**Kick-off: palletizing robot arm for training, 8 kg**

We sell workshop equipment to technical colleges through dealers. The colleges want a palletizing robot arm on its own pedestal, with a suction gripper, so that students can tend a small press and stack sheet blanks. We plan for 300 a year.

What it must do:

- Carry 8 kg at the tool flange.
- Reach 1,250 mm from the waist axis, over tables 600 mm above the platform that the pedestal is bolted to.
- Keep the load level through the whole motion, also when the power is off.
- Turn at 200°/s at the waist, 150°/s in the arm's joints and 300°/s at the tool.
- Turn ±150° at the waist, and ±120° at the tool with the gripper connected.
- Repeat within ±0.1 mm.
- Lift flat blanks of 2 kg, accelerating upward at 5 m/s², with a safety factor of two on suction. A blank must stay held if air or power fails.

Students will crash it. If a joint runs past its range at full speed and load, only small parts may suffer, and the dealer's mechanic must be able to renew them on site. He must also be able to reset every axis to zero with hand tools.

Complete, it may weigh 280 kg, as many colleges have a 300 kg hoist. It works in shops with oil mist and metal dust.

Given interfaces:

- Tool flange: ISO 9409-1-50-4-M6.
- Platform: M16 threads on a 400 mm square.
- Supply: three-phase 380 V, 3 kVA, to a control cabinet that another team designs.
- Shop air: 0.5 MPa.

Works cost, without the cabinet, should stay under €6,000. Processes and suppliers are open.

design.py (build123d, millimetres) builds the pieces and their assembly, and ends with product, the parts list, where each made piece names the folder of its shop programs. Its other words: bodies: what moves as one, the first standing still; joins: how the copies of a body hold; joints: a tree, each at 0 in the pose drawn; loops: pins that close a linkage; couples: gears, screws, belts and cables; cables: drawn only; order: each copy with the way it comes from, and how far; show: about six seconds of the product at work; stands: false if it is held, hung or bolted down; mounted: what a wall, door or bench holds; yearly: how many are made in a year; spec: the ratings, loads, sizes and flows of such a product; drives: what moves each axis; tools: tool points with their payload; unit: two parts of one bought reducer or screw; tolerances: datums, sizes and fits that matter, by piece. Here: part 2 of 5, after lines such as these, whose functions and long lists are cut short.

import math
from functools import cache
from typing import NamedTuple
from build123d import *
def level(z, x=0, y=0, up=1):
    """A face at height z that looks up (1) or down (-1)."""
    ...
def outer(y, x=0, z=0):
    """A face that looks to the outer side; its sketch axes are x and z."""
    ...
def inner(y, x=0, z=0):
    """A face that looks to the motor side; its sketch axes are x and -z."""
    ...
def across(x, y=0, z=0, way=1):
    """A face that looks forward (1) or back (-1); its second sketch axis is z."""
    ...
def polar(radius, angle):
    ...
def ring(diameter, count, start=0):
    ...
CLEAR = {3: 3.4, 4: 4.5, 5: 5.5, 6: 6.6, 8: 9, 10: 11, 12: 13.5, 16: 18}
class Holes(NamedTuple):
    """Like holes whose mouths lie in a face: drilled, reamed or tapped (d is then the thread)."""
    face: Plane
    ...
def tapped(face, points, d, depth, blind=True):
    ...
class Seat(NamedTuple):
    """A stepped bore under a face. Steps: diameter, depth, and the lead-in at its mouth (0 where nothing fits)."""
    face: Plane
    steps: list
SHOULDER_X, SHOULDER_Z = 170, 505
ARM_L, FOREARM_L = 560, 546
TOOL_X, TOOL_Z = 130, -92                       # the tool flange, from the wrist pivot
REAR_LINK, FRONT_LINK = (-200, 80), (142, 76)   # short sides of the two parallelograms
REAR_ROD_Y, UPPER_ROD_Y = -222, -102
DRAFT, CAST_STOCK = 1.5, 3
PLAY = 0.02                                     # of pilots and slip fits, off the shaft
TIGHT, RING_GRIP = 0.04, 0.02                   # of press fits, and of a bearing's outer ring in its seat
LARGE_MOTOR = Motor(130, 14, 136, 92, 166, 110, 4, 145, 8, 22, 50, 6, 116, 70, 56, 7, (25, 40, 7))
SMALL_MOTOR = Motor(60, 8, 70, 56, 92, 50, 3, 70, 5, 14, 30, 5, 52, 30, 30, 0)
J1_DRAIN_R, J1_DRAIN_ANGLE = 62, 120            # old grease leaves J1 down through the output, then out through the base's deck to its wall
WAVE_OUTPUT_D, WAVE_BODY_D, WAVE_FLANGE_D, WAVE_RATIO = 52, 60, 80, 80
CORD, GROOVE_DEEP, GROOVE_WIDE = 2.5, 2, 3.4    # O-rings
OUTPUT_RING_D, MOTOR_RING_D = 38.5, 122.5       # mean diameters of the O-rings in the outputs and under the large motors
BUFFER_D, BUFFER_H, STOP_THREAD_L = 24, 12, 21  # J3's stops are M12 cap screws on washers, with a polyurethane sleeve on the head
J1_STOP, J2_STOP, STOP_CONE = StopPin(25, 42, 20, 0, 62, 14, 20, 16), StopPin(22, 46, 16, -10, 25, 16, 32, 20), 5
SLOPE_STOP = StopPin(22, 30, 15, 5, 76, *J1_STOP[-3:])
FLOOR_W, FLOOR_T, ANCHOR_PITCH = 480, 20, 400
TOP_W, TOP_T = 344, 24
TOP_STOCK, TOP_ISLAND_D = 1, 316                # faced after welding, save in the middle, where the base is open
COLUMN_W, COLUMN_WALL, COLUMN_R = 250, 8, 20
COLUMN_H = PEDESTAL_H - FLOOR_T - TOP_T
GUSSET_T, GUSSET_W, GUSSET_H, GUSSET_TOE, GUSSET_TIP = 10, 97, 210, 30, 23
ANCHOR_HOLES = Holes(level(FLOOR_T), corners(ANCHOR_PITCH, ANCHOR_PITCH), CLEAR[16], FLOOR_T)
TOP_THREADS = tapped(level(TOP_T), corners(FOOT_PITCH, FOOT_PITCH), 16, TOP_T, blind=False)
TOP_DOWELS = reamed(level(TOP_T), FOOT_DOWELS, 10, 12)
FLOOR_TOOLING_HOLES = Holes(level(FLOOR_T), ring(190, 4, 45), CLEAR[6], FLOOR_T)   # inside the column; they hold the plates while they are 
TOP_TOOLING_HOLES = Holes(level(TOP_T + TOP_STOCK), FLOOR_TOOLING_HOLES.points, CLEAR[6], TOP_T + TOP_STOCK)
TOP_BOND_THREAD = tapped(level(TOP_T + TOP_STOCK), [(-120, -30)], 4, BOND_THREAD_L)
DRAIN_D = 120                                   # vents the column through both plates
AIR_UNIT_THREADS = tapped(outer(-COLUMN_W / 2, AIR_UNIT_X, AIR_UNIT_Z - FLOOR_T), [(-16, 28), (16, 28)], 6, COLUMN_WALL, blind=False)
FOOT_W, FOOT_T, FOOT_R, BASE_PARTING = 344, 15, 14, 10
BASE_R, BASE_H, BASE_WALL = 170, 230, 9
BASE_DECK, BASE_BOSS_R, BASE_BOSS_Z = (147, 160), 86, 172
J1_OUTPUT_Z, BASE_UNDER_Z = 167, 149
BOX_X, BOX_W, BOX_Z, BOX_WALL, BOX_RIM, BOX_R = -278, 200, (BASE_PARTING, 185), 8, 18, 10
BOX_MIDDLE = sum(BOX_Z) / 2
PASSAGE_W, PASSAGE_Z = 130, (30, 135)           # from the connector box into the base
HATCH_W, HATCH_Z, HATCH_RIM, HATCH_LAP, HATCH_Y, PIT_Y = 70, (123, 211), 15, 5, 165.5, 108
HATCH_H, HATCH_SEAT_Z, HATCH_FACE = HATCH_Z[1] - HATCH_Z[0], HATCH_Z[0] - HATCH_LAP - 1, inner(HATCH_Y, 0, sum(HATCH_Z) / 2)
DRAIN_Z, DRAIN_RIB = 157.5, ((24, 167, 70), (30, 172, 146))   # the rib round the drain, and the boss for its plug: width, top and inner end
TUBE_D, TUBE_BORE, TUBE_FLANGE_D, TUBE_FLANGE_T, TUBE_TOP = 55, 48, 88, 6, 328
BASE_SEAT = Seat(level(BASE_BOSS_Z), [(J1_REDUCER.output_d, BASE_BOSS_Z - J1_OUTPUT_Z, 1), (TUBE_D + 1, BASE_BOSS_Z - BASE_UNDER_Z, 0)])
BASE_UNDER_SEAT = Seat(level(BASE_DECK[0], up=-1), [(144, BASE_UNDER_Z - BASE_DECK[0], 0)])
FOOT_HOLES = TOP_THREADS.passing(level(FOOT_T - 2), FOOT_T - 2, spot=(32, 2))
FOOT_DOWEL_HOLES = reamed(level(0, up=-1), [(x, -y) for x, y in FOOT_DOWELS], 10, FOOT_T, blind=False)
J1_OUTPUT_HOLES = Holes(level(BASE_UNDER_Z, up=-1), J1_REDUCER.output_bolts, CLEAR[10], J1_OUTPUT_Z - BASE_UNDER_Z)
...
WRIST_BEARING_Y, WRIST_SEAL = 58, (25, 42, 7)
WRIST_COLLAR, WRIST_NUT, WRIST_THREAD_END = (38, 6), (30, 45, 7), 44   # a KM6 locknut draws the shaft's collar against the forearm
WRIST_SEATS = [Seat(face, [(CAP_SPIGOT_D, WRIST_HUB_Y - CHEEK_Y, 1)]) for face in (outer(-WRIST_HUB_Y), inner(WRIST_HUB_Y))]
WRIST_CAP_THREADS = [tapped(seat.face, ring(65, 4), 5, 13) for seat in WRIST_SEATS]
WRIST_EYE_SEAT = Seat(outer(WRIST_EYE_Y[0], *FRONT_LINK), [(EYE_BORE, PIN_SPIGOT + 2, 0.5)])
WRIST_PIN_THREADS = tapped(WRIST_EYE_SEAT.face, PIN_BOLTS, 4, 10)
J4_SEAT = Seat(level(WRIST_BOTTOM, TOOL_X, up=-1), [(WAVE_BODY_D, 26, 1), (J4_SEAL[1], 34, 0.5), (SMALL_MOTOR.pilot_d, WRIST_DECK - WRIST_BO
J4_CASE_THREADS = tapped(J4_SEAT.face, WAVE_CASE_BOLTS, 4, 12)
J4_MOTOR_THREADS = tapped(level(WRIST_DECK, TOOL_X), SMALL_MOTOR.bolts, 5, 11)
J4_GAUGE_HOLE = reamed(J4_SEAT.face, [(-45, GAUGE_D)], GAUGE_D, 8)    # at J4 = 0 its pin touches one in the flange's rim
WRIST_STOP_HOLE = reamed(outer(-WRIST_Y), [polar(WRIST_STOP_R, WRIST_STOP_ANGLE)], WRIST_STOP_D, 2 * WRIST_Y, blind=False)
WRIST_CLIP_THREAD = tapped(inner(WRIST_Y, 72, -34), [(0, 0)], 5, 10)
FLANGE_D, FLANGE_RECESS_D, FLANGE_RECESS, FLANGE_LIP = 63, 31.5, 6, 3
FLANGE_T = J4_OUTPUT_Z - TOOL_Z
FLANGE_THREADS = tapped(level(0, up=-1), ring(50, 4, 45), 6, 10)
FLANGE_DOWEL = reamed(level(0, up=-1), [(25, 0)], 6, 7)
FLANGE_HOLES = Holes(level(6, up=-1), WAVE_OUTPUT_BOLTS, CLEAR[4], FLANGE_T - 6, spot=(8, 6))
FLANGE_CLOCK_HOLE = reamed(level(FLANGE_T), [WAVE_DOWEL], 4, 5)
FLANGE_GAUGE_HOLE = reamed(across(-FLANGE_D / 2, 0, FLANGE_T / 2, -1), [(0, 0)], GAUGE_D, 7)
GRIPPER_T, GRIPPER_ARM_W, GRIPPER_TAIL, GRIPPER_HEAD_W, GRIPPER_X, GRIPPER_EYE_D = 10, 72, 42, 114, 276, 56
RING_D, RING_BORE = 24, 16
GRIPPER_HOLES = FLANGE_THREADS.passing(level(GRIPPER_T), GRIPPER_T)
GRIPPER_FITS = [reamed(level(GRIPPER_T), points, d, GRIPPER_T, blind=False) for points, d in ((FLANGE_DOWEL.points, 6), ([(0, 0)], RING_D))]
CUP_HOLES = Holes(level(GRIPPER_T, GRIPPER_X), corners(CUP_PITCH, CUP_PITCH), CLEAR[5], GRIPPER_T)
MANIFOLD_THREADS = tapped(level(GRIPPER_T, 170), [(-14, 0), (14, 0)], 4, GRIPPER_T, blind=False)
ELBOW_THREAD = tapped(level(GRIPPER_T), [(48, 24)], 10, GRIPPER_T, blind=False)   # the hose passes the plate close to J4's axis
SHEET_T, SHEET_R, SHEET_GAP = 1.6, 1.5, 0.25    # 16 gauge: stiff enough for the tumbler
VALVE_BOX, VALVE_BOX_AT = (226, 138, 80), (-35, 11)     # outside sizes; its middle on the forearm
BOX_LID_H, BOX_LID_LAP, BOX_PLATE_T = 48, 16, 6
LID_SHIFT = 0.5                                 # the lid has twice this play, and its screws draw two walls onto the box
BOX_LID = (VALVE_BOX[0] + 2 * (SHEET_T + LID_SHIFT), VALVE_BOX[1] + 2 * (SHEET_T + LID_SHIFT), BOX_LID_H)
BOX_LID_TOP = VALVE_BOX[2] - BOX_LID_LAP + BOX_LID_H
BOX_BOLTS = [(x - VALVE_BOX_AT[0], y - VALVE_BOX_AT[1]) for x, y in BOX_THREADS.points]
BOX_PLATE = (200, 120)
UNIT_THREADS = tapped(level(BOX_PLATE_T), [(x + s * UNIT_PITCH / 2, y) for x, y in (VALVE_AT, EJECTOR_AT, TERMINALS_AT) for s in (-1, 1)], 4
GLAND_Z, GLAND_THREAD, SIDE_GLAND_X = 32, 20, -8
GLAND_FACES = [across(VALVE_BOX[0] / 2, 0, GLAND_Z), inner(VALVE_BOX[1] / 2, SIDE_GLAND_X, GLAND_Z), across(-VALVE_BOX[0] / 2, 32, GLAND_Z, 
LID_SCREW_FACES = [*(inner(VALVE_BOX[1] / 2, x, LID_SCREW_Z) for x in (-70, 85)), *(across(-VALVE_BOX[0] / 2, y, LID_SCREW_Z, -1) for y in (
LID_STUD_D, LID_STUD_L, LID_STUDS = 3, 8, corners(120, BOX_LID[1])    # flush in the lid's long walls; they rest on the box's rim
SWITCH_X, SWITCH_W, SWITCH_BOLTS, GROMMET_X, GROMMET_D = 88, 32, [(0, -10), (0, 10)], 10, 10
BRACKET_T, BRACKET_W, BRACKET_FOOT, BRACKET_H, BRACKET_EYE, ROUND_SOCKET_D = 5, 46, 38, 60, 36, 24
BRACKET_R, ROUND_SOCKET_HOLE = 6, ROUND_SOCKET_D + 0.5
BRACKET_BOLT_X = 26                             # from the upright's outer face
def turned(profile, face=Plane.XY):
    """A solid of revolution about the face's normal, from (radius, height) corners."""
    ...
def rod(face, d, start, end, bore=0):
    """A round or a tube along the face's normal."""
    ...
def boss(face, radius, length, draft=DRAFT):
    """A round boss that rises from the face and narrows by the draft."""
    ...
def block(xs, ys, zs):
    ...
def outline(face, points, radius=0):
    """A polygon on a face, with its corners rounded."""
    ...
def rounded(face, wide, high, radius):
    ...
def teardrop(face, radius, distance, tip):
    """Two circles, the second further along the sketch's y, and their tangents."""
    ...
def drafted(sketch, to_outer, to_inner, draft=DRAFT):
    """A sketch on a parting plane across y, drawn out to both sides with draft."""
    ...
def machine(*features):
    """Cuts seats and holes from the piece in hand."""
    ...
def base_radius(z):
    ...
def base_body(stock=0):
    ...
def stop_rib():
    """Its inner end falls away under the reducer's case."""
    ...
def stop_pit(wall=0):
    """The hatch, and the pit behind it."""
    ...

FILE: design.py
def base_rooms(stock=0):
    """The room under the deck with the connector box, and the well for the reducer above it."""
    inside = lambda z: base_radius(z) - BASE_WALL
    with BuildPart() as lower:
        extrude(rounded(across(BOX_X + BOX_RIM, 0, BOX_MIDDLE), BOX_W - 2 * BOX_WALL, BOX_Z[1] - BOX_Z[0] - 2 * BOX_WALL, 6), -BOX_X - BOX_RIM - 110)
        add(boss(level(0), BASE_R + 1, BASE_H, 1), mode=Mode.SUBTRACT)
        extrude(rounded(across(BOX_X - stock - 1, 0, BOX_MIDDLE), BOX_W - 2 * BOX_RIM, BOX_Z[1] - BOX_Z[0] - 2 * BOX_RIM, 10), BOX_RIM + stock + 2)
        extrude(rounded(across(-BASE_R - 10, 0, sum(PASSAGE_Z) / 2), PASSAGE_W, PASSAGE_Z[1] - PASSAGE_Z[0], 15), 60)
        add(turned([(0, -stock - 1), (inside(0), -stock - 1), (inside(BASE_DECK[0]), BASE_DECK[0] - 6), (inside(BASE_DECK[0]) - 6, BASE_DECK[0]), (0, BASE_DECK[0])]))
        add(boss(level(BASE_DECK[0], *CLAMP_POST[:2], -1), 12, BASE_DECK[0] - CLAMP_POST[2] + stock, 2), mode=Mode.SUBTRACT)
        add(stop_pit(BASE_WALL), mode=Mode.SUBTRACT)
    with BuildPart() as well:
        top, floor = BASE_H + stock + 1, BASE_DECK[1]
        add(turned([(0, top), (inside(top), top), (inside(top) - 2.5, floor + 5), (inside(top) - 7.5, floor),
                    (BASE_BOSS_R + 8, floor), (BASE_BOSS_R, BASE_BOSS_Z), (BASE_BOSS_R - stock / 10, BASE_BOSS_Z + stock), (0, BASE_BOSS_Z + stock)]))
        add(stop_rib(), mode=Mode.SUBTRACT)
        for wide, height, start in DRAIN_RIB:
            along_drain = Plane(Rot(0, 0, J1_DRAIN_ANGLE) * Pos((start + BASE_R) / 2, 0, floor - 1))
            extrude(rounded(along_drain, BASE_R - start, wide, 4), height - floor + 1, taper=5, mode=Mode.SUBTRACT)
    return [lower.part, well.part]


def make_base():
    with BuildPart() as base:
        add(base_body())
        add([*base_rooms(), stop_pit()], mode=Mode.SUBTRACT)
        machine(BASE_SEAT, BASE_UNDER_SEAT, FOOT_HOLES, FOOT_DOWEL_HOLES, J1_OUTPUT_HOLES, TUBE_THREADS, BASE_DRAINS,
                J1_DOWEL_HOLE, J1_DRAIN_HOLE, J1_DRAIN_PASSAGE, J1_DRAIN_PORT, BASE_BOND_THREAD, CLAMP_THREAD, LID_THREADS, HATCH_THREADS, *MARK_HOLES)
    return base.part


def tub(foot, blends, top, flat, flat_foot):
    """The turntable's tub: turned to the outline foot up to its waist, then leaning forward; flat toward the outer side.

    blends: the corners of foot that are rounded, and their radii."""
    radius = foot[-1][0]
    with BuildPart() as solid:
        with BuildSketch(Plane.XZ) as section:
            Polygon((0, foot[0][1]), *dict.fromkeys(foot), (radius, TUB_WAIST), (0, TUB_WAIST), align=None)
            for k, blend in blends.items():
                fillet(section.vertices().sort_by_distance(foot[k])[0], blend)
        revolve(axis=Axis.Z)
        for x, z in ((0, TUB_WAIST), (TUB_LEAN * (top - TUB_WAIST) / (TUB_TOP - TUB_WAIST), top)):
            with BuildSketch(level(z, x)):
                Circle(radius)
        loft()
        beside = outline(across(0), [(flat, flat_foot), (flat, top + 10), (flat - 80, top + 10), (flat - 80, flat_foot - 2.5)], 6)
        extrude(beside, RIM_R + 20, both=True, mode=Mode.SUBTRACT)
    return solid.part


def shoulder(stock=0):
    """The J2 housing on its neck, with the bosses for the motor's screws and the lugs for the stops."""
    back, front = -HOUSING_Y[0] + stock, HOUSING_Y[1] + stock
    axis = inner(0, SHOULDER_X, SHOULDER_Z)
    with BuildPart() as housing:
        add(turned([(0, -back), (HOUSING_R - back * math.tan(math.radians(DRAFT)), -back), (HOUSING_R, 0), (HOUSING_R - 3, 8),
                    (HOUSING_NOSE_R, HOUSING_Y[1] - 1), (HOUSING_NOSE_R - 0.2, front), (0, front)], axis))
        fillet([e for e in housing.edges().filter_by(GeomType.CIRCLE) if abs(e.radius - HOUSING_R + 3) < 0.01], 12)
        add(drafted(outline(outer(0), NECK, 6), -NECK_Y[0], NECK_Y[1]))
        for x, y in ring(2 * HOUSING_NOSE_R - 4, 4, 45):
            add(boss(Plane(axis.location * Pos(x, y)), 17, HOUSING_Y[1] - 2, 5))
        for angle in J2_STOP_ANGLES:
            lug = Plane(outer(-back, SHOULDER_X, SHOULDER_Z).location * Rot(0, 0, angle + 90) * Pos(0, -J2_STOP_R))
            with BuildPart() as rounded_lug:
                extrude(teardrop(lug, *J2_LUG), -J2_LUG_L - stock)
                fillet(rounded_lug.edges().group_by(Axis.Y)[-1], 14)
    return housing.part


def motor_boss(stock=0):
    """The pinion's housing, which flares to carry the J1 motor."""
    top = J1_MOTOR_Z + stock
    return turned([(0, MOTOR_BOSS[0][1]), *MOTOR_BOSS, (MOTOR_BOSS[-1][0], top), (0, top)], J1_MOTOR_FACE.offset(-J1_MOTOR_Z))


def turntable_body(stock=0):
    with BuildPart() as body:
        top, (step_w, step_h) = RIM_Z + RIM_T, RIM_STEP
        rim = [(RIM_R - 3, RIM_Z - stock), (RIM_R - 3, RIM_Z), (RIM_R, RIM_Z + 3), (RIM_R, top - step_h), (RIM_R - step_w, top - step_h), (RIM_R - step_w, top), (TUB_R, top + 3)]
        add(tub(rim, {3: 2, 4: 1.5, 5: 4, 6: 7}, TUB_TOP, TUB_FLAT, top + 4))
        x0, x1, y, z = SIDE_PAD
        extrude(rounded(inner(TUB_R - 40, (x0 + x1) / 2, (z + TUB_TOP - 2) / 2), x1 - x0, TUB_TOP - 2 - z, 8), y - TUB_R + 40, taper=DRAFT)
        wide, middle = SHELF_X[1] - SHELF_X[0], sum(SHELF_X) / 2
        for low, high, reach, narrow in ((SHELF_Z[1], SHELF_Z[2], SHELF_Y - stock, 0), (SHELF_Z[0], SHELF_Z[1] + 10, SHELF_Y + 22, 8)):
            for y, bottom, top, grow in ((TUB_FLAT + 25, low, high + 1.3 * stock, 4), (reach, low + 3, high + 0.6 * stock, 0)):
                with BuildSketch(outer(y, middle, (bottom + top) / 2)) as section:
                    Rectangle(wide + grow - narrow, top - bottom)
                    fillet(section.vertices().group_by(Axis.Y)[0], 6)
            loft()
        add(motor_boss(stock))
        add(shoulder(stock))
    return body.part


def turntable_room(stock=0):
    """The open tub, with the cuts in its wall; the gear case, the bosses and the shoulder stand in it."""
    above = TUB_TOP + 30
    with BuildPart() as room:
        add(tub([(TUB_R - TUB_WALL, TUB_FLOOR)], {0: 4}, above, TUB_FLAT + TUB_WALL + 3, TUB_FLOOR - 8))
        rear = outline(outer(TUB_R + 10), [(-RIM_R, REAR_RIM_Z), (-10, REAR_RIM_Z), (SIDE_PAD[0] - 4, above), (-RIM_R, above)], 8)
        extrude(rear, TUB_R + 10)
        flank = outline(outer(0), [(-RIM_R, REAR_RIM_Z), (SHELF_X[1] + 8, REAR_RIM_Z), (LEDGE_X, LEDGE_Z), (RIM_R + 20, LEDGE_Z), (RIM_R + 20, above), (-RIM_R, above)], 8)
        extrude(flank, -TUB_FLAT + 2)
        add(block((LEDGE_X + 6, RIM_R + 20), (TUB_FLAT - 5, -50), (LEDGE_Z - TUB_WALL - 3, LEDGE_Z)), mode=Mode.SUBTRACT)
        add(boss(level(LEDGE_Z + 1, *LEDGE_DISH[:2], -1), *LEDGE_DISH[2:], 50))
        extrude(rounded(across(SHELF_X[1], sum(NOTCH_Y) / 2, NOTCH_Z + 50), NOTCH_Y[1] - NOTCH_Y[0], 100, NOTCH_R), TUB_R)
        extrude(rounded(outer(TUB_FLAT + 40, sum(SHELF_X) / 2, 288), SHELF_X[1] - SHELF_X[0] - 34, 26, 8), 72)
        add(shoulder(stock), mode=Mode.SUBTRACT)
        extrude(outline(outer(NECK_Y[1]), NECK_FOOT, 4), NECK_Y[1] - NECK_Y[0], mode=Mode.SUBTRACT)
        extrude(outline(outer(NECK_Y[1] - NECK_RIB_T), NECK_POCKET, 10), NECK_Y[1] - NECK_Y[0] - 2 * NECK_RIB_T)
        add(turned([(0, GEAR_CASE[0][1]), *GEAR_CASE, (0, GEAR_CASE[-1][1])]), mode=Mode.SUBTRACT)
        add(motor_boss(stock), mode=Mode.SUBTRACT)
        stop_top = J1_STOP_SCREW_HOLE.places(CAST_STOCK)[0]
        extrude(teardrop(Plane(stop_top), J1_STOP_BOSS_R, -stop_top.position.Y, 36), TUB_FLOOR - 2 - stop_top.position.Z, mode=Mode.SUBTRACT)
        for (x, y, z), radius, height in [*((point, 15, 82) for point in LIFT_POINTS), (LEAD_POST, 10, 62)]:
            add(boss(level(z + CAST_STOCK, x, y, -1), radius, height, -2), mode=Mode.SUBTRACT)
    return room.part


def make_turntable():
    with BuildPart() as turntable:
        add(turntable_body())
        add(turntable_room(), mode=Mode.SUBTRACT)
        machine(TURNTABLE_SEAT, J1_MOTOR_SEAT, J2_SEAT, J2_MOTOR_SEAT, J1_CASE_THREADS, J1_STOP_HOLE, J1_STOP_SCREW_HOLE, J1_MOTOR_THREADS,
                J1_GREASE_PORTS, TUB_DRAINS, POST_THREADS, POST_DOWELS, J2_CASE_THREADS, J2_STOP_HOLES, J2_MOTOR_THREADS, *J2_GREASE_PORTS,
                J1_GAUGE_HOLE, J2_GAUGE_HOLE, *LIFT_THREADS, LEAD_CLIP_THREAD)
        for seat in (J1_MOTOR_SEAT, J2_MOTOR_SEAT):
            add(rod(seat.face, MOTOR_RING_D + GROOVE_WIDE, -GROOVE_DEEP, 0, MOTOR_RING_D - GROOVE_WIDE), mode=Mode.SUBTRACT)
    return turntable.part


def eye(x, z, parting, ys, radius=EYE_R, stock=(0, 0)):
    """A round eye across y, drafted both ways from the parting."""
    return [boss(outer(parting, x, z), radius, parting - ys[0] + stock[0]), boss(inner(parting, x, z), radius, ys[1] - parting + stock[1])]


def post_body(stock=0):
    (x, z), (rear, front, knee), foot = POST_EYE, POST_KNEE, SHELF_Z[2] + POST_FOOT_T
    with BuildPart() as body:
        with BuildSketch(outer(POST_Y), mode=Mode.PRIVATE) as upright:
            with BuildLine():
                Polyline((front, knee), (x + 15, z), (x - 15, z), (rear, knee), (SHELF_X[0] + 3, foot - 6), (SHELF_X[1] - 4, foot - 6))
                TangentArc((front, knee), (SHELF_X[1] - 4, foot - 6), tangent=(front - x - 15, knee - z))
            make_face()
        add(drafted(upright.sketch, POST_T / 2, POST_T / 2, 3))
        fillet([e for y in (0, -1) for e in body.faces().sort_by(Axis.Y)[y].edges() if foot < e.center().Z < z - 1], 4)
        add(eye(x, z, POST_Y, EYE_Y, stock=(stock, 0)))
        low, high = SHELF_Z[2] - CAST_STOCK, foot + CAST_STOCK + 1
        add(drafted(rounded(outer(POST_Y, sum(SHELF_X) / 2, (low + high) / 2), SHELF_X[1] - SHELF_X[0], high - low, 2), POST_Y - EYE_Y[0], POST_FOOT_Y - POST_Y))
        if not stock:                               # the sole, and the step on which the screws bear
            split(bisect_by=level(SHELF_Z[2]))
            add(block((-RIM_R, RIM_R), (POST_STEP_Y, 0), (foot, high)), mode=Mode.SUBTRACT)
    return body.part


def make_rod_post():
    with BuildPart() as post:
        add(post_body())
        machine(POST_SEAT, POST_PIN_THREADS, POST_HOLES, POST_DOWEL_HOLES, POST_CLIP_THREAD)
    return post.part


def arm_outline(y, inset=0):
    """The lower arm from the side: hub and head, joined by two hollow arcs."""
    a, b = ARM_WAIST_R + ARM_HUB_R, ARM_WAIST_R + ARM_HEAD_R
    z = (a * a - b * b + ARM_L ** 2) / (2 * ARM_L)
    centre, head = Vector(math.sqrt(a * a - z * z), z), Vector(0, ARM_L)
    low, high = centre * ((ARM_HUB_R - inset) / a), head + (centre - head) * ((ARM_HEAD_R - inset) / b)
    waist = centre.X - ARM_WAIST_R - inset
    with BuildSketch(outer(y)) as sketch:
        with BuildLine():
            ThreePointArc((-low.X, low.Y), (0, inset - ARM_HUB_R), low)
            ThreePointArc(low, (waist, z), high)
            ThreePointArc(high, (0, ARM_L + ARM_HEAD_R - inset), (-high.X, high.Y))
            ThreePointArc((-high.X, high.Y), (-waist, z), (-low.X, low.Y))
        make_face()
    return sketch.sketch


def beyond_arm_face(inset=0):
    """All that lies outside the lower arm's crowned outer face."""
    line = [(y + inset, z) for y, z in ARM_FACE]
    with BuildPart() as solid:
        with BuildSketch(across(0)) as section:
            Polygon(*line[::-1], (-250, line[0][1]), (-250, line[-1][1]), align=None)
            fillet([v for v in section.vertices() if line[0][1] < v.Y < line[-1][1]], ARM_FACE_R - inset)
        extrude(amount=2 * ARM_HUB_R, both=True)
    return solid.part


def arm_panel(deep, inset):
    """A section of the sunk name panel in the outer face."""
    low, high, (start, end) = PANEL_W[0] / 2 - inset, PANEL_W[1] / 2 - inset, PANEL_Z
    return outline(outer(ARM_FACE[1][0] + deep), [(-low, start + inset), (low, start + inset), (high, end - inset), (-high, end - inset)], 20 - inset)


def arm_body(stock=0):
    with BuildPart() as body:
        add(drafted(arm_outline(ARM_PARTING), 70, ARM_HUB_Y - ARM_PARTING + stock))
        add(beyond_arm_face(), mode=Mode.SUBTRACT)
        fillet([e for e in body.edges() if max(v.Y for v in e.vertices()) < ARM_PARTING - 1 and abs(e.tangent_at(0.5).X) < 0.999
                or e.center().Y < ARM_PARTING - 1 and not 0 < e.center().Z < ARM_L], ARM_EDGE_R)
        with BuildPart(mode=Mode.SUBTRACT):         # the back stands clear of the housings' buffers
            add(block((-ARM_L, ARM_L), (ARM_BACK_Y, 0), (-ARM_L, 2 * ARM_L)))
            add(boss(inner(ARM_BACK_Y), ARM_HUB_STEP[0], 30, ARM_HUB_STEP[1]), mode=Mode.SUBTRACT)
            add(boss(inner(ARM_BACK_Y, 0, ARM_L), ARM_HEAD_R + 4, ARM_HEAD_Y - ARM_BACK_Y + stock, 12), mode=Mode.SUBTRACT)
            extrude(rounded(inner(ARM_BACK_Y, sum(ARM_RIB_X) / 2, ARM_L - J3_BUFFER_R + 12), ARM_RIB_X[1] - ARM_RIB_X[0], 56, 6), ARM_RIB_H, taper=2, mode=Mode.SUBTRACT)
        tab = outline(outer(ARM_PARTING), [*ARM_TAB, *((x, -z) for x, z in ARM_TAB[::-1])], 4)
        add(drafted(tab, ARM_PARTING - ARM_TAB_Y[0], ARM_TAB_Y[1] - ARM_PARTING))
        loft([arm_panel(-1, -3), arm_panel(PANEL_DEEP, 7)], mode=Mode.SUBTRACT)
    return body.part


def arm_windows(reach=100):
    """The windows over the two rings of screws, and the harness hole in the back."""
    with BuildPart() as windows:
        extrude(teardrop(outer(ARM_PARTING - 4), *HUB_WINDOW), reach)
        extrude(teardrop(outer(ARM_PARTING - 4, 0, ARM_L), HEAD_WINDOW[0], -HEAD_WINDOW[1], HEAD_WINDOW[2]), reach)
        add(rod(inner(ARM_PARTING, *HARNESS_HOLE), HARNESS_HOLE_D, 0, reach / 2))
    return windows.part


def arm_room(stock=0):
    with BuildPart() as room:
        extrude(arm_outline(ARM_BACK_Y - ARM_WALL, ARM_WALL), 70, taper=DRAFT)
        add(beyond_arm_face(ARM_WALL), mode=Mode.SUBTRACT)
        fillet([e for e in room.edges() if abs(e.tangent_at(0.5).Y) < 0.9 and (abs(e.tangent_at(0.5).X) < 0.999 or not 0 < e.center().Z < ARM_L)], 6)
        add(arm_windows())
        add(boss(outer(ARM_FLOOR_Y, *ARM_CLIP[1:]), 10, ARM_FLOOR_Y - ARM_CLIP[0] + stock, 3), mode=Mode.SUBTRACT)
    return room.part

def make_lower_arm():
    with BuildPart() as arm:
        add(arm_body())
        add(arm_room(), mode=Mode.SUBTRACT)
        machine(ARM_HUB_SEAT, ARM_HEAD_SEAT, ARM_HUB_FLOOR, ARM_HEAD_FLOOR, J2_OUTPUT_HOLES, J3_OUTPUT_HOLES, STUB_THREADS, J2_DRAIN_PORT,
                *ARM_DOWEL_HOLES, ARM_TAB_GAUGE_HOLE, ARM_BOND_THREAD, ARM_CLIP_THREAD, HARNESS_THREADS, *ARM_TOOLING_HOLES)
    return arm.part


def rocker_body(stock=0):
    rear, front, r = Vector(REAR_LINK), Vector(FRONT_LINK), EYE_R - 3
    tips = [rear + Vector(polar(r, 85)), front + Vector(polar(r, 95)), front + Vector(polar(r, -65)),
            Vector(polar(ROCKER_HUB_R - 3, -40)), Vector(polar(ROCKER_HUB_R - 3, 225)), rear + Vector(polar(r, 262))]
    with BuildPart() as body:
        with BuildSketch(outer(ROCKER_Y), mode=Mode.PRIVATE) as web:
            with BuildLine():
                for k, passing in enumerate((ROCKER_TOP, ROCKER_FRONT, ROCKER_REAR)):
                    ThreePointArc(tips[2 * k], passing, tips[2 * k + 1])
                    Line(tips[2 * k + 1], tips[(2 * k + 2) % 6])
            make_face()
        add(drafted(web.sketch, ROCKER_Y - ROCKER_WEB_Y[0], ROCKER_WEB_Y[1] - ROCKER_Y, 3))
        fillet([e for y in (0, -1) for e in body.faces().sort_by(Axis.Y)[y].edges() if e.length > 4 * EYE_R], 5)
        deep = CRANK_Y - ROCKER_WEB_Y[0]
        for centre, radius in (((ROCKER_TOP[0], CREASE_Z + CREASE_R), CREASE_R - CREASE_W), (FRONT_LINK, EYE_R + 6)):
            with BuildPart(mode=Mode.SUBTRACT) as crank:
                add(turned([(0, 0), (radius, 0), (radius + 2 * CREASE_W, 2 * deep), (0, 2 * deep)], outer(CRANK_Y, *centre)))
                fillet(crank.edges().filter_by(GeomType.CIRCLE).sort_by(SortBy.RADIUS)[0], CREASE_W)
        loft([teardrop(outer(ROCKER_WEB_Y[0] - rise), radius, distance, tip) for rise, radius, distance, tip in HUB_BLEND])
        with BuildSketch(inner(ROCKER_Y), mode=Mode.PRIVATE) as rib:
            below = lambda point: (point[0], ROCKER_RIB_W / 2 + 1 - point[1])
            SlotArc(Edge.make_three_point_arc(below(tuple(tips[0])), below(ROCKER_TOP), below(tuple(tips[1]))).trim(0.04, 0.96), ROCKER_RIB_W - 2)
        extrude(rib.sketch, ROCKER_RIB_Y - ROCKER_Y, taper=3)
        extrude(outline(inner(ROCKER_Y), [(x, -z) for x, z in ROCKER_ARM], 4), ROCKER_ARM_Y - ROCKER_Y, taper=3)
        add(eye(0, 0, ROCKER_Y, ROCKER_HUB_Y, ROCKER_HUB_R, (stock, 0)))
        add(eye(*REAR_LINK, ROCKER_Y, EYE_Y, stock=(stock, 0)))
        add(eye(*FRONT_LINK, ROCKER_Y, FRONT_EYE_Y, stock=(stock, 0)))
        add(boss(SLOPE_STOP_HOLE.face.offset(ROCKER_Y - SLOPE_STOP_Y), SLOPE_BOSS_R, SLOPE_STOP_Y - ROCKER_Y + stock, 3))
    return body.part


def make_rocker():
    with BuildPart() as rocker:
        add(rocker_body())
        machine(ROCKER_SEAT, REAR_EYE_SEAT, FRONT_EYE_SEAT, ROCKER_CAP_THREADS, *ROCKER_PIN_THREADS, SLOPE_STOP_HOLE)
    return rocker.part


def beam_section(x, y0, y1, z0, z1, inset=0):
    """A section of the forearm: flat flanks, and a top and bottom that fall away from the parting by the draft."""
    y0, y1, z0, z1, slope = y0 + inset, y1 - inset, z0 + inset, z1 - inset, math.tan(math.radians(2))
    with BuildSketch(across(x)) as section:
        Polygon((0, z0), (y1, z0 + y1 * slope), (y1, z1 - y1 * slope), (0, z1), (y0, z1 + y0 * slope), (y0, z0 - y0 * slope), align=None)
        fillet([v for v in section.vertices() if abs(v.X) > 1], FOREARM_EDGE_R - inset)
    return section.sketch


def scoop(deeper=0):
    """The hollow in which the J3 motor stands."""
    rise = FOREARM_ROWS[0][2] + 1 - ELBOW_Y[1]
    return turned([(0, -2), (SCOOP_R[0], -2), (SCOOP_R[1], rise), (0, rise)], inner(ELBOW_Y[1] - deeper))


def forearm_body(stock=0):
    with BuildPart() as body:
        loft([beam_section(*row) for row in FOREARM_ROWS])
        add(scoop(), mode=Mode.SUBTRACT)
        add(boss(outer(0), ELBOW_R, stock - ELBOW_Y[0]))
        add(turned([(0, 0), (ELBOW_R, 0), (ELBOW_R - 0.3, 9), (SCOOP_R[0] + 6, ELBOW_Y[1] - 1), (SCOOP_R[0], ELBOW_Y[1] - 1),
                    (SCOOP_R[0] - 1, ELBOW_Y[1] + stock), (0, ELBOW_Y[1] + stock)], inner(0)))
        for y, shrink in ((ELBOW_Y[0] + 4, 2), (0, 0), (ELBOW_Y[1] - 4, 0.5)):
            with BuildSketch(outer(y)):
                top = [(x, z + stock * (1 - shrink / 4)) for x, z in BOX_PAD[1:3] if stock]
                Polygon(*[(x - math.copysign(shrink, x), z + shrink * (z < 45)) for x, z in BOX_PAD[:2] + top + BOX_PAD[2:]], align=None)
        loft(ruled=True)
        for x, z in J3_BUFFER_THREADS.points:
            add(boss(outer(0, x, z), J3_LUG_R, stock - ELBOW_Y[0]))
        add(boss(outer(0, *J3_GAUGE_HOLE.points[0]), 9, stock - ELBOW_Y[0]))
        add(eye(FOREARM_L, 0, 0, (-FOREARM_END_Y, FOREARM_END_Y), FOREARM_END_R, (stock, stock)))
        add(drafted(outline(outer(0, FOREARM_L), [polar(r, END_LUG_ANGLE + a) for r, a in END_LUG], 3), END_LUG_Y, END_LUG_Y))
        x, y, z = BRACKET_PAD
        extrude(rounded(inner(y - 22, x, z), 30, 46, 8), 22 + stock, taper=3)
        add(turned([(0, -20), (14, -20), (11, stock), (0, stock)], level(CLIP_PAD[1], CLIP_PAD[0])))
        add(turned([(0, -12), (11, -12), (9, stock), (0, stock)], across(ELBOW_PAD[0], 0, ELBOW_PAD[1], -1)))
    return body.part


def forearm_windows(reach=70):
    with BuildPart() as windows:
        for x in FOREARM_WINDOWS:
            with BuildSketch(inner(0, x, WINDOW_Z)):
                SlotOverall(WINDOW_L, WINDOW_H)
        extrude(amount=reach)
    return windows.part


def forearm_room():
    with BuildPart() as room:
        loft([beam_section(*row, FOREARM_WALL) for row in FOREARM_ROWS])
        add(block(FOREARM_ROOM_X, (-ELBOW_R, ELBOW_R), (-ELBOW_R, ELBOW_R)), mode=Mode.INTERSECT)
        add(scoop(FOREARM_WALL + 2), mode=Mode.SUBTRACT)
        add(rod(J3_BUFFER_THREADS.face.shift_origin(J3_BUFFER_THREADS.places()[0].position), 2 * J3_LUG_R - 2, -STOP_THREAD_L - 11, 0), mode=Mode.SUBTRACT)
        x, y, z = BRACKET_PAD
        extrude(rounded(inner(y - 18, x - 8, z), 46, 46, 8), 18, mode=Mode.SUBTRACT)
        add(rod(level(CLIP_PAD[1], CLIP_PAD[0]), 20, -18, 0), mode=Mode.SUBTRACT)
        add(forearm_windows())
    return room.part


def make_forearm():
    with BuildPart() as forearm:
        add(forearm_body())
        add(forearm_room(), mode=Mode.SUBTRACT)
        machine(J3_SEAT, J3_MOTOR_SEAT, FOREARM_END_SEAT, J3_CASE_THREADS, J3_BUFFER_THREADS, J3_MOTOR_THREADS, J3_GREASE_PORTS, J3_GAUGE_HOLE,
                BOX_THREADS, BRACKET_THREADS, CLIP_THREAD, ELBOW_CLIP_THREAD, *FOREARM_TOOLING_HOLES)
        add(Pos(FOREARM_L) * block((-WRIST_KEYWAY_W / 2, WRIST_KEYWAY_W / 2), (-FOREARM_END_Y, FOREARM_END_Y), (0, WRIST_SHAFT_D / 2 + WRIST_KEY_DEEP[1])), mode=Mode.SUBTRACT)
    return forearm.part


def wrist_plan(inset=0):
    """The wrist from above: two cheeks, and a front that is well rounded on the motor side."""
    y, x, slope = WRIST_Y - inset, WRIST_FRONT - inset, math.tan(math.radians(DRAFT))
    with BuildSketch(level(WRIST_BOTTOM - 10)) as plan:
        Polygon((-2 * WRIST_HUB_R, -y), (x - y * slope, -y), (x, 0), (x - y * slope, y), (-2 * WRIST_HUB_R, y), align=None)
        for side, radius in zip((-1, 1), WRIST_CORNER_R):
            fillet([v for v in plan.vertices() if v.X > 0 and abs(v.Y - side * y) < 0.01], radius - inset)
    return plan.sketch


def wrist_body(stock=0):
    r, low = WRIST_HUB_R - 3, WRIST_BOTTOM - CAST_STOCK
    with BuildPart() as body:
        with BuildSketch(outer(0), mode=Mode.PRIVATE) as side:
            with BuildLine():
                Polyline(polar(r, 255), (WRIST_HEEL[0], low), (WRIST_FRONT, low), (WRIST_FRONT, WRIST_TOP), (FRONT_LINK[0], WRIST_TOP), WRIST_BROW)
                ThreePointArc(WRIST_BROW, WRIST_NECK, polar(r, 60))
                Line(polar(r, 60), polar(r, 255))
            make_face()
            fillet([v for v in side.vertices() if v.X > WRIST_FRONT - 1 and v.Y > 0], TOWER_R[0])
        add(drafted(side.sketch, WRIST_Y, WRIST_Y + 1))
        fillet([e for e in body.edges().group_by(Axis.Y)[0] if (e @ 0.5).X > FRONT_LINK[0]], TOWER_R[1])
        extrude(wrist_plan(), 200, mode=Mode.INTERSECT)
        fillet([e for e in body.edges() if abs((e @ 0.5).Y) > WRIST_Y - 0.01 and WRIST_HUB_R - 10 < (e @ 0.5).X < WRIST_BROW[0] - 10 and (e @ 0.5).Z > low + 5], 3)
        if not stock:
            split(bisect_by=level(WRIST_BOTTOM))
        add(eye(0, 0, 0, (-WRIST_HUB_Y, WRIST_HUB_Y), WRIST_HUB_R + 1, (stock, stock)))
        add(boss(outer(0, *FRONT_LINK), EYE_R + 1, stock - WRIST_EYE_Y[0]))
    return body.part


def wrist_room(stock=0):
    """The fork for the forearm and the well for the J4 motor; only the outer cheek and its tower rise to the eye."""
    top, deck = WRIST_TOP + 20, WRIST_DECK - 3
    with BuildPart() as room:
        extrude(wrist_plan(WRIST_WALL), 200)
        add(block((-ARM_L, ARM_L), (-CHEEK_Y, CHEEK_Y), (-ARM_L, top)), mode=Mode.INTERSECT)
        floor = outline(outer(WRIST_Y), [(WRIST_HEEL[0] - 4, WRIST_BOTTOM - 20), (WRIST_FRONT, WRIST_BOTTOM - 20), (WRIST_FRONT, deck), (WRIST_HEEL[0] + 12, deck)], 4)
        extrude(floor, 2 * WRIST_Y, mode=Mode.SUBTRACT)
        extrude(rounded(level(deck, TOOL_X), SMALL_MOTOR.frame + 2, SMALL_MOTOR.frame + 2, 8), WRIST_DECK + stock - deck, mode=Mode.SUBTRACT)
        extrude(outline(outer(0), [*TOWER_CROWN, *((x, top + 1) for x, _ in TOWER_CROWN[::-1])]), WRIST_Y, both=True, mode=Mode.SUBTRACT)
        with BuildSketch(across(WRIST_NECK[0] + 12)) as flank:
            Polygon((TOWER_Y[1], WRIST_RIM_Z), (WRIST_Y + 10, WRIST_RIM_Z), (WRIST_Y + 10, top), (TOWER_Y[0] - 40, top), (TOWER_Y[0] - 40, WRIST_TOP + 4), (TOWER_Y[0], WRIST_TOP + 1), align=None)
            for y, radius in zip(TOWER_Y, (22, 34)):
                fillet([v for v in flank.vertices() if abs(v.X - y) < 0.01], radius)
        extrude(amount=WRIST_FRONT - WRIST_NECK[0])
        extrude(outline(outer(WRIST_Y + 10), [(WRIST_HUB_R + 6, top), (WRIST_HUB_R + 6, 30), (WRIST_NECK[0] + 14, WRIST_RIM_Z + 1), (WRIST_NECK[0] + 14, top)]), 30)
        extrude(outline(outer(-CHEEK_Y + 4), WRIST_WINDOW, 7), 30)
    return room.part


def make_wrist_body():
    with BuildPart() as wrist:
        add(wrist_body())
        add(wrist_room(), mode=Mode.SUBTRACT)
        machine(*WRIST_SEATS, WRIST_EYE_SEAT, J4_SEAT, *WRIST_CAP_THREADS, WRIST_PIN_THREADS, J4_CASE_THREADS, J4_MOTOR_THREADS,
                J4_GAUGE_HOLE, WRIST_STOP_HOLE, WRIST_CLIP_THREAD)
    return wrist.part


# ---------------------------------------------------------------- plates and sheet

def make_floor_plate():
    with BuildPart() as plate:
        extrude(rounded(Plane.XY, FLOOR_W, FLOOR_W, 5), FLOOR_T)
        add(rod(Plane.XY, DRAIN_D, 0, FLOOR_T), mode=Mode.SUBTRACT)
        machine(ANCHOR_HOLES, FLOOR_TOOLING_HOLES)
    return plate.part


def make_top_plate():
    with BuildPart() as plate:
        extrude(rounded(Plane.XY, TOP_W, TOP_W, FOOT_R), TOP_T)
        add(rod(level(TOP_T), TOP_ISLAND_D, 0, TOP_STOCK))
        add(rod(Plane.XY, DRAIN_D, 0, TOP_T + TOP_STOCK), mode=Mode.SUBTRACT)
        machine(TOP_THREADS, TOP_DOWELS, TOP_TOOLING_HOLES, TOP_BOND_THREAD)
    return plate.part


def make_column():
    with BuildPart() as column:
        with BuildSketch():
            RectangleRounded(COLUMN_W, COLUMN_W, COLUMN_R)
            offset(amount=-COLUMN_WALL, mode=Mode.SUBTRACT)
        extrude(amount=COLUMN_H)
        machine(AIR_UNIT_THREADS)
    return column.part


def make_gusset():
    with BuildPart() as gusset:
        extrude(outline(Plane.XY, [(GUSSET_T, 0), (GUSSET_W, 0), (GUSSET_W, GUSSET_TOE), (GUSSET_TIP, GUSSET_H), (0, GUSSET_H), (0, GUSSET_T)]), GUSSET_T)
    return gusset.part


def make_connector_lid():
    with BuildPart() as lid:
        with BuildSketch():
            RectangleRounded(LID_W, LID_H, BOX_R - 2)
            with Locations((-SOCKET_X, 0), (SOCKET_X, 0)):
                RectangleRounded(*SOCKET_CUT, 2, mode=Mode.SUBTRACT)
            with Locations(AIR_INLET):
                Circle(6.25, mode=Mode.SUBTRACT)
        extrude(amount=LID_T)
        machine(LID_HOLES, SOCKET_THREADS, STANDOFF_HOLES, EARTH_THREAD)
    return lid.part


def make_hatch_cover():
    with BuildPart() as cover:
        extrude(rounded(Plane.XY, HATCH_W + 2 * HATCH_RIM, HATCH_H + 2 * HATCH_LAP, HATCH_RIM / 2), LID_T)
        machine(HATCH_HOLES)
    return cover.part


def make_lid_gasket():
    with BuildPart() as gasket:
        with BuildSketch():
            RectangleRounded(LID_W, LID_H, BOX_R - 2)
            RectangleRounded(BOX_W - 2 * BOX_RIM, BOX_Z[1] - BOX_Z[0] - 2 * BOX_RIM, 10, mode=Mode.SUBTRACT)
        extrude(amount=GASKET_T)
        machine(LID_THREADS.passing(level(GASKET_T), GASKET_T))
    return gasket.part


def make_battery_board():
    with BuildPart() as board:
        extrude(rounded(Plane.XY, BOARD_W, BOARD_H, BOARD_R), BOARD_T)
        machine(BOARD_HOLES, CELL_HOLDER_HOLES)
    return board.part


def tray(length, width, height):
    """A sheet with four walls folded up; the long walls lap the short ones."""
    bend = SHEET_R + SHEET_T
    with BuildPart() as folded:
        for face, span, run, lap in ((across(0), width, length, length), (outer(0), length, width, width - 2 * (SHEET_T + SHEET_GAP))):
            with BuildSketch(face):
                with Locations((0, height)):
                    RectangleRounded(span, 2 * height, bend)
                    RectangleRounded(span - 2 * SHEET_T, 2 * (height - SHEET_T), SHEET_R, mode=Mode.SUBTRACT)
                split(bisect_by=Plane.XZ.offset(-height))
            extrude(amount=run / 2 - bend, both=True)
            with BuildSketch(face):
                with Locations([(s * (span - SHEET_T) / 2, (height + bend + SHEET_T) / 2) for s in (-1, 1)]):
                    Rectangle(SHEET_T, height - bend - SHEET_T)
            extrude(amount=lap / 2, both=True)
    return folded.part


LID_ON_BOX = Pos(LID_SHIFT, -LID_SHIFT, BOX_LID_TOP) * Rot(180, 0, 0)
LID_STUD_FACES = [(inner if y > 0 else outer)(y, x, BOX_LID_H - BOX_LID_LAP - LID_STUD_D / 2) for x, y in LID_STUDS]
VALVE_BOX_HOLES = [Holes(level(SHEET_T), BOX_BOLTS, CLEAR[6], SHEET_T), UNIT_THREADS.passing(level(SHEET_T), SHEET_T),
                   *(Holes(face, [(0, 0)], GLAND_THREAD + 0.5, SHEET_T) for face in GLAND_FACES),
                   *(Holes(face, [(0, 0)], 5.4, SHEET_T) for face in LID_SCREW_FACES)]
BOX_LID_HOLES = [*(Holes(level(SHEET_T, x - LID_SHIFT, -LID_SHIFT), points, d, SHEET_T) for x, points, d in ((SWITCH_X, SWITCH_BOLTS, CLEAR[3]), (GROMMET_X, [(0, 0)], GROMMET_D))),
                 *(Holes(Plane(LID_ON_BOX.inverse() * face.offset(SHEET_T).location), [(0, 0)], 5, SHEET_T) for face in LID_SCREW_FACES),
                 *(Holes(face, [(0, 0)], LID_STUD_D, SHEET_T) for face in LID_STUD_FACES)]


def make_valve_box():
    with BuildPart() as box:
        add(tray(*VALVE_BOX))
        machine(*VALVE_BOX_HOLES)
    return box.part


def make_valve_box_lid():
    with BuildPart() as lid:
        add(tray(*BOX_LID))
        machine(*BOX_LID_HOLES)
    return lid.part


def make_valve_box_plate():
    with BuildPart() as plate:
        extrude(rounded(Plane.XY, *BOX_PLATE, 8), BOX_PLATE_T)
        machine(Holes(level(BOX_PLATE_T), BOX_BOLTS, CLEAR[6], BOX_PLATE_T), UNIT_THREADS)
    return plate.part


def make_socket_bracket():
    x, t = BRACKET_BOLT_X, BRACKET_T
    with BuildPart() as bracket:
        with BuildSketch(outer(0)) as section:
            Polygon((x - BRACKET_FOOT, 0), (x, 0), (x, BRACKET_H), (x - t, BRACKET_H), (x - t, t), (x - BRACKET_FOOT, t), align=None)
            fillet([v for v in section.vertices() if (round(v.X), round(v.Y)) == (x - t, t)], t)
            fillet([v for v in section.vertices() if (round(v.X), round(v.Y)) == (x, 0)], 2 * t)
        extrude(amount=BRACKET_W / 2, both=True)
        fillet(bracket.edges().filter_by(Axis.X).group_by(Axis.Z)[-1], BRACKET_R)
        machine(BRACKET_THREADS.passing(level(t), t), Holes(across(x, 0, BRACKET_EYE), [(0, 0)], ROUND_SOCKET_HOLE, t))
    return bracket.part


def make_gripper_plate():
    arm, head = GRIPPER_ARM_W / 2, GRIPPER_HEAD_W / 2
    edge = [(-GRIPPER_TAIL, -arm), (GRIPPER_X - head - 14, -arm), (GRIPPER_X - head, -head), (GRIPPER_X + head, -head)]
    with BuildPart() as plate:
        extrude(outline(Plane.XY, edge + [(x, -y) for x, y in edge[::-1]], 6), GRIPPER_T)
        add(rod(level(0, GRIPPER_X), GRIPPER_EYE_D, 0, GRIPPER_T), mode=Mode.SUBTRACT)
        machine(GRIPPER_HOLES, *GRIPPER_FITS, CUP_HOLES, MANIFOLD_THREADS, ELBOW_THREAD)
    return plate.part


# ---------------------------------------------------------------- turned pieces

def stepped(steps, start=0):
    """Half the outline of a turned face, from (diameter, height of its end, chamfer on its exposed corners)."""
    points, z = [], start
    for k, (d, end, c) in enumerate(steps):
        r = d / 2
        before, after = (steps[j][0] if 0 <= j < len(steps) else 0 for j in (k - 1, k + 1))
        points += [(r - c, z), (r, z + c)] if c and before < d else [(r, z)]
        points += [(r, end - c), (r - c, end)] if c and after < d else [(r, end)]
        z = end
    return points


def bored(steps, start=0):
    """The same for a bore."""
    return [(100 - r, z) for r, z in stepped([(200 - d, end, c) for d, end, c in steps], start)]


def round_piece(outside, inside=None):
    """A solid of revolution between two outlines that both rise along z."""
    return turned(outside + (inside[::-1] if inside else [(0, outside[-1][1]), (0, outside[0][1])]))


TUBE_L, TUBE_GROOVE_Z = TUBE_TOP - BASE_UNDER_Z, J1_OUTPUT_Z - BASE_UNDER_Z + 9
TUBE_OUTSIDE = stepped([(TUBE_FLANGE_D, 0, 0.5), (TUBE_D - PLAY, TUBE_L, 1)], -TUBE_FLANGE_T)
TUBE_INSIDE = bored([(TUBE_BORE, TUBE_L, 1)], -TUBE_FLANGE_T)
TUBE_HOLES = TUBE_THREADS.passing(level(0), TUBE_FLANGE_T)


def make_cable_tube():
    with BuildPart() as tube:
        add(round_piece(TUBE_OUTSIDE, TUBE_INSIDE))
        add(rod(level(TUBE_GROOVE_Z), TUBE_D + 2, -GROOVE_WIDE / 2, GROOVE_WIDE / 2, TUBE_D - 2 * GROOVE_DEEP), mode=Mode.SUBTRACT)
        machine(TUBE_HOLES)
    return tube.part


def tooth_outline(teeth):
    """Involute teeth of 20 degrees, one of them on +x. They are hobbed and hardened, but not ground"""
    pitch_r = GEAR_MODULE * teeth / 2
    base_r, tip, root = pitch_r * math.cos(math.radians(20)), pitch_r + GEAR_MODULE, pitch_r - 1.25 * GEAR_MODULE
    involute = lambda r: math.degrees(math.tan(a := math.acos(min(base_r / r, 1))) - a)
    half = lambda r: 90 / teeth - math.degrees(BACKLASH / 2 / pitch_r) + involute(pitch_r) - involute(r)
    flank = [root + (tip - root) * k / 4 for k in range(5)]
    with BuildSketch() as sketch:
        with BuildLine():
            for middle in (360 * k / teeth for k in range(teeth)):
                rising, falling = ([polar(r, middle + side * half(r)) for r in flank] for side in (-1, 1))
                Spline(rising)
                ThreePointArc(rising[-1], polar(tip, middle), falling[-1])
                Spline(falling[::-1])
                ThreePointArc(falling[0], polar(root, middle + 180 / teeth), polar(root, middle + 360 / teeth - half(root)))
        make_face()
    return sketch.sketch

def eased(points, size=1):
    """A gear blank's outline, with the corner between web and hub bevelled for the quench."""
    r, z = points[2]
    return [*points[:2], (r + size, z), (r, z + size), *points[3:]]


GEAR_L = GEAR_BEARING_Z + GEAR_BEARING[2] - GEAR_Z
GEAR_OUTSIDE = eased(stepped([(GEAR_MODULE * (GEAR_TEETH + 2), GEAR_T, 0), (GEAR_HUB_D + 5, GEAR_BEARING_Z - GEAR_Z, 0), (GEAR_HUB_D, GEAR_L, 0.8)]))
GEAR_INSIDE = bored([(GEAR_BORE, GEAR_L, 0.8)])
GEAR_HOLES = Holes(level(GEAR_T - 6), GEAR_BOLTS, CLEAR[5], GEAR_T - 6, spot=(10, 6))
PINION_OUTSIDE = eased(stepped([(GEAR_MODULE * (PINION_TEETH + 2), PINION_T, 0), (PINION_HUB_D, PINION_L, 0.8)]))
PINION_INSIDE = bored([(LARGE_MOTOR.shaft_d + PLAY, PINION_L, 0.5)])
KEYWAY_DEEP = 2.8                               # in a hub, DIN 6885 for a 6 mm key


def gear(teeth, width, outside, inside):
    with BuildPart() as wheel:
        extrude(tooth_outline(teeth), width)
        hub = [(outside[2][0], 0), *outside[2:]]
        add(round_piece(hub))
        add(round_piece(inside), mode=Mode.SUBTRACT)
    return wheel.part


def make_centre_gear():
    with BuildPart() as wheel:
        add(gear(GEAR_TEETH, GEAR_T, GEAR_OUTSIDE, GEAR_INSIDE))
        machine(GEAR_HOLES)
    return wheel.part


def keyway(motor, start, end):
    return block((0, motor.shaft_d / 2 + KEYWAY_DEEP), (-motor.key / 2, motor.key / 2), (start, end))


def make_pinion():
    with BuildPart() as wheel:
        add(gear(PINION_TEETH, PINION_T, PINION_OUTSIDE, PINION_INSIDE))
        add(keyway(LARGE_MOTOR, 0, PINION_L), mode=Mode.SUBTRACT)
    return wheel.part


def shaft(outside, inside=None, *holes):
    with BuildPart() as piece:
        add(round_piece(outside, inside))
        machine(*holes)
    return piece.part


J1_STOP_THREAD = tapped(level(-J1_STOP.seat, up=-1), [(0, 0)], 8, 16)


def make_j1_stop_pin():
    return shaft(J1_STOP.outside, None, J1_STOP_THREAD)


def make_j2_stop_pin():
    return shaft(J2_STOP.outside)


def make_slope_stop_pin():
    return shaft(SLOPE_STOP.outside)


STUB_SHOULDER = ARM_FLOOR_Y - ROCKER_BEARING_Y
STUB_WASHER, STUB_END_GAP = (8.4, STUB_D, 4), 0.6                     # the washer stands off the shaft's end, and clamps the inner rings
STUB_L = STUB_SHOULDER + 2 * ROCKER_BEARING[2] + SPACER_L - STUB_END_GAP
STUB_OUTSIDE = stepped([(STUB_SPIGOT_D - PLAY, 0, 0.8), (STUB_FLANGE_D, STUB_FLANGE_T, 0.5), (STUB_D, STUB_SHOULDER, 0.8), (ROCKER_BEARING[0], STUB_L, 0.8)], -10)
STUB_HOLES, STUB_END_THREAD = STUB_THREADS.passing(level(STUB_FLANGE_T), STUB_FLANGE_T), tapped(level(STUB_L), [(0, 0)], 8, 16)


def make_rocker_shaft():
    return shaft(STUB_OUTSIDE, None, STUB_HOLES, STUB_END_THREAD)


SPACERS = {"inner": (30, ROCKER_BEARING[0] + 0.2), "outer": (ROCKER_BEARING[1] - 0.2, 41)}   # faced as a pair, to set the bearings free of play


def make_inner_spacer():
    return shaft(*(stepped([(d, SPACER_L, 0)]) for d in SPACERS["inner"]))


def make_outer_spacer():
    return shaft(*(stepped([(d, SPACER_L, 0)]) for d in SPACERS["outer"]))


ROCKER_CAP_REACH = CUP_DEPTH - 2 * CUP_W - SPACER_L + ROCKER_CAP_GAP
ROCKER_CAP_OUTSIDE = stepped([(ROCKER_BEARING[1] - 0.1, 0, 0.5), (ROCKER_CAP_D, ROCKER_CAP_T, 0.8)], -ROCKER_CAP_REACH)
ROCKER_CAP_SEAT = Seat(level(-ROCKER_CAP_REACH, up=-1), [(CAGE_ROOM_D, ROCKER_BEARING[2] - CUP_W + CAGE_ROOM, 0), (36, ROCKER_CAP_REACH + 2, 0)])
ROCKER_CAP_HOLES = ROCKER_CAP_THREADS.passing(level(ROCKER_CAP_T), ROCKER_CAP_T)


def make_rocker_cap():
    return shaft(ROCKER_CAP_OUTSIDE, None, ROCKER_CAP_SEAT, ROCKER_CAP_HOLES)


WRIST_SHAFT_END = WRIST_BEARING_Y + PIVOT_BEARING[2]
WRIST_RELIEF = (27.7, FOREARM_END_Y - 4, FOREARM_END_Y - 0.5)         # diameter and ends
WRIST_SHAFT_STEPS = [(PIVOT_BEARING[0], -WRIST_BEARING_Y, 0.8), (WRIST_SEAL[0], -FOREARM_END_Y - WRIST_COLLAR[1], 0.8), (WRIST_COLLAR[0], -FOREARM_END_Y, 0.5),
                     (WRIST_SHAFT_D - PLAY, WRIST_RELIEF[1], 0.5), (WRIST_RELIEF[0], WRIST_RELIEF[2], 0), (WRIST_NUT[0], WRIST_THREAD_END, 0),
                     (WRIST_SEAL[0], WRIST_BEARING_Y, 0.8), (PIVOT_BEARING[0], WRIST_SHAFT_END, 0.8)]


def wrist_shaft_outside(steps):
    """The thread's free end is chamfered to its root."""
    r, z = WRIST_NUT[0] / 2, WRIST_THREAD_END
    return [p for point in stepped(steps, -WRIST_SHAFT_END) for p in ([(r, z - 1), (r - 1, z)] if point == (r, z) else [point])]


KEYSEAT_FLOOR = Plane((WRIST_SHAFT_D / 2 - WRIST_KEY_DEEP[0], 0, 0), x_dir=(0, 0, 1), z_dir=(1, 0, 0))


def make_wrist_key():
    wide, high, length = WRIST_KEY
    with BuildPart() as key:
        with BuildSketch(KEYSEAT_FLOOR):
            SlotOverall(length, wide)
        extrude(amount=high)
    return key.part


def make_wrist_shaft():
    with BuildPart() as piece:
        add(round_piece(wrist_shaft_outside(WRIST_SHAFT_STEPS)))
        add(make_wrist_key(), mode=Mode.SUBTRACT)
    return piece.part


SHIM_T = 0.5
CAP_DEPTH = CAP_SPIGOT + WRIST_SHAFT_END + SHIM_T - WRIST_HUB_Y
CAP_OUTSIDE = stepped([(CAP_SPIGOT_D - PLAY, 0, 0.8), (CAP_D, CAP_T, 1.5)], -CAP_SPIGOT)
CAP_SEAT = Seat(level(-CAP_SPIGOT, up=-1), [(PIVOT_BEARING[1] - RING_GRIP, CAP_DEPTH, 0.8), (36, CAP_DEPTH + 2, 0)])
CAP_HOLES = WRIST_CAP_THREADS[0].passing(level(CAP_T), CAP_T)


def make_wrist_cap():
    return shaft(CAP_OUTSIDE, None, CAP_SEAT, CAP_HOLES)


class Pin(NamedTuple):
    """A flanged pin for a rod end; z = 0 where its flange seats, and the ball's middle at z = reach."""
    reach: float
    through: bool = False   # it passes through the eye, with its flange behind

    @property
    def outside(self):
        shoulder, body = self.reach - BALL_W / 2, EYE_BORE - PLAY
        journal = [(body, shoulder, 1.5), (BALL_BORE - PLAY, shoulder + BALL_W - 0.3, 0.5)]
        if self.through:
            return stepped([(PIN_FLANGE_D, 0, 0.8), *journal], -PIN_FLANGE_T)
        return stepped([(body, 0, 0.8), (PIN_FLANGE_D, PIN_FLANGE_T, 0.8), *journal], -PIN_SPIGOT)

    @property
    def holes(self):
        return Holes(level(-PIN_FLANGE_T, up=-1) if self.through else level(PIN_FLANGE_T), PIN_BOLTS, CLEAR[4], PIN_FLANGE_T)

    @property
    def thread(self):
        return tapped(level(self.outside[-1][1]), [(0, 0)], 6, 12)


REAR_PIN, ROCKER_PIN, WRIST_PIN = Pin(EYE_Y[0] - REAR_ROD_Y), Pin(UPPER_ROD_Y - FRONT_EYE_Y[0], True), Pin(WRIST_EYE_Y[0] - UPPER_ROD_Y)


def make_rear_pin():
    return shaft(REAR_PIN.outside, None, REAR_PIN.holes, REAR_PIN.thread)


def make_rocker_pin():
    return shaft(ROCKER_PIN.outside, None, ROCKER_PIN.holes, ROCKER_PIN.thread)


def make_wrist_pin():
    return shaft(WRIST_PIN.outside, None, WRIST_PIN.holes, WRIST_PIN.thread)


def rod_outside(centres):
    """A levelling rod along z, between rod ends whose balls lie at 0 and at centres."""
    tip = ROD_END_L - ROD_ENGAGED
    neck, shoulder = tip + ROD_THREAD_L, tip + ROD_THREAD_L + ROD_RELIEF[1]
    points = stepped([(12, neck, 0), (ROD_RELIEF[0], shoulder, 0), (ROD_D, centres - shoulder, 1), (ROD_RELIEF[0], centres - neck, 0), (12, centres - tip, 0)], tip)
    return [(4.8, tip), (6, tip + 1.2), *points[1:-1], (6, centres - tip - 1.2), (4.8, centres - tip)]


def levelling_rod(centres):
    with BuildPart() as piece:
        add(round_piece(rod_outside(centres)))
        for side in (-1, 1):
            extrude(rounded(across(0, side * (ROD_FLATS / 2 + ROD_D / 2), FLATS_AT), ROD_D, FLATS_L + 2 * FLATS_R, FLATS_R), ROD_D, both=True, mode=Mode.SUBTRACT)
    return piece.part


def make_rear_rod():
    return levelling_rod(ARM_L)


def make_upper_rod():
    return levelling_rod(FOREARM_L)


FLANGE_OUTSIDE = stepped([(FLANGE_D, FLANGE_T + FLANGE_LIP, 0.5)])
FLANGE_SEATS = [Seat(level(0, up=-1), [(FLANGE_RECESS_D, FLANGE_RECESS, 0.5)]), Seat(level(FLANGE_T + FLANGE_LIP), [(WAVE_OUTPUT_D + PLAY, FLANGE_LIP, 0.5)])]


def make_tool_flange():
    return shaft(FLANGE_OUTSIDE, None, *FLANGE_SEATS, FLANGE_HOLES, FLANGE_THREADS, FLANGE_DOWEL, FLANGE_CLOCK_HOLE, FLANGE_GAUGE_HOLE)


RING_OUTSIDE = stepped([(RING_D + TIGHT, 0, 0.8), (FLANGE_RECESS_D - PLAY, FLANGE_RECESS - 1, 0.8)], 1 - GRIPPER_T)
RING_INSIDE = bored([(RING_BORE, FLANGE_RECESS - 1, 0)], 1 - GRIPPER_T)


def make_centring_ring():
    return shaft(RING_OUTSIDE, RING_INSIDE)


# ---------------------------------------------------------------- bought drives

def motor_spans(m):
    """Where a motor's front bearing, stack, rear bearing and brake lie along it."""
    front = m.flange + 10
    rear = front + m.stack + 10
    nose = m.seal[2] + 1 - m.pilot if m.seal else -1
    return (nose, nose + 8), (front, front + m.stack), (rear, rear + 8), (rear + 12, m.body - 6)


def motor_plugs(m):
    """Mouths of the power and the encoder plug, on the motor's +y side."""
    return (0, m.frame / 2 + 18, m.body - 22), (0, m.frame / 2 + 12, (m.body + m.length) / 2)
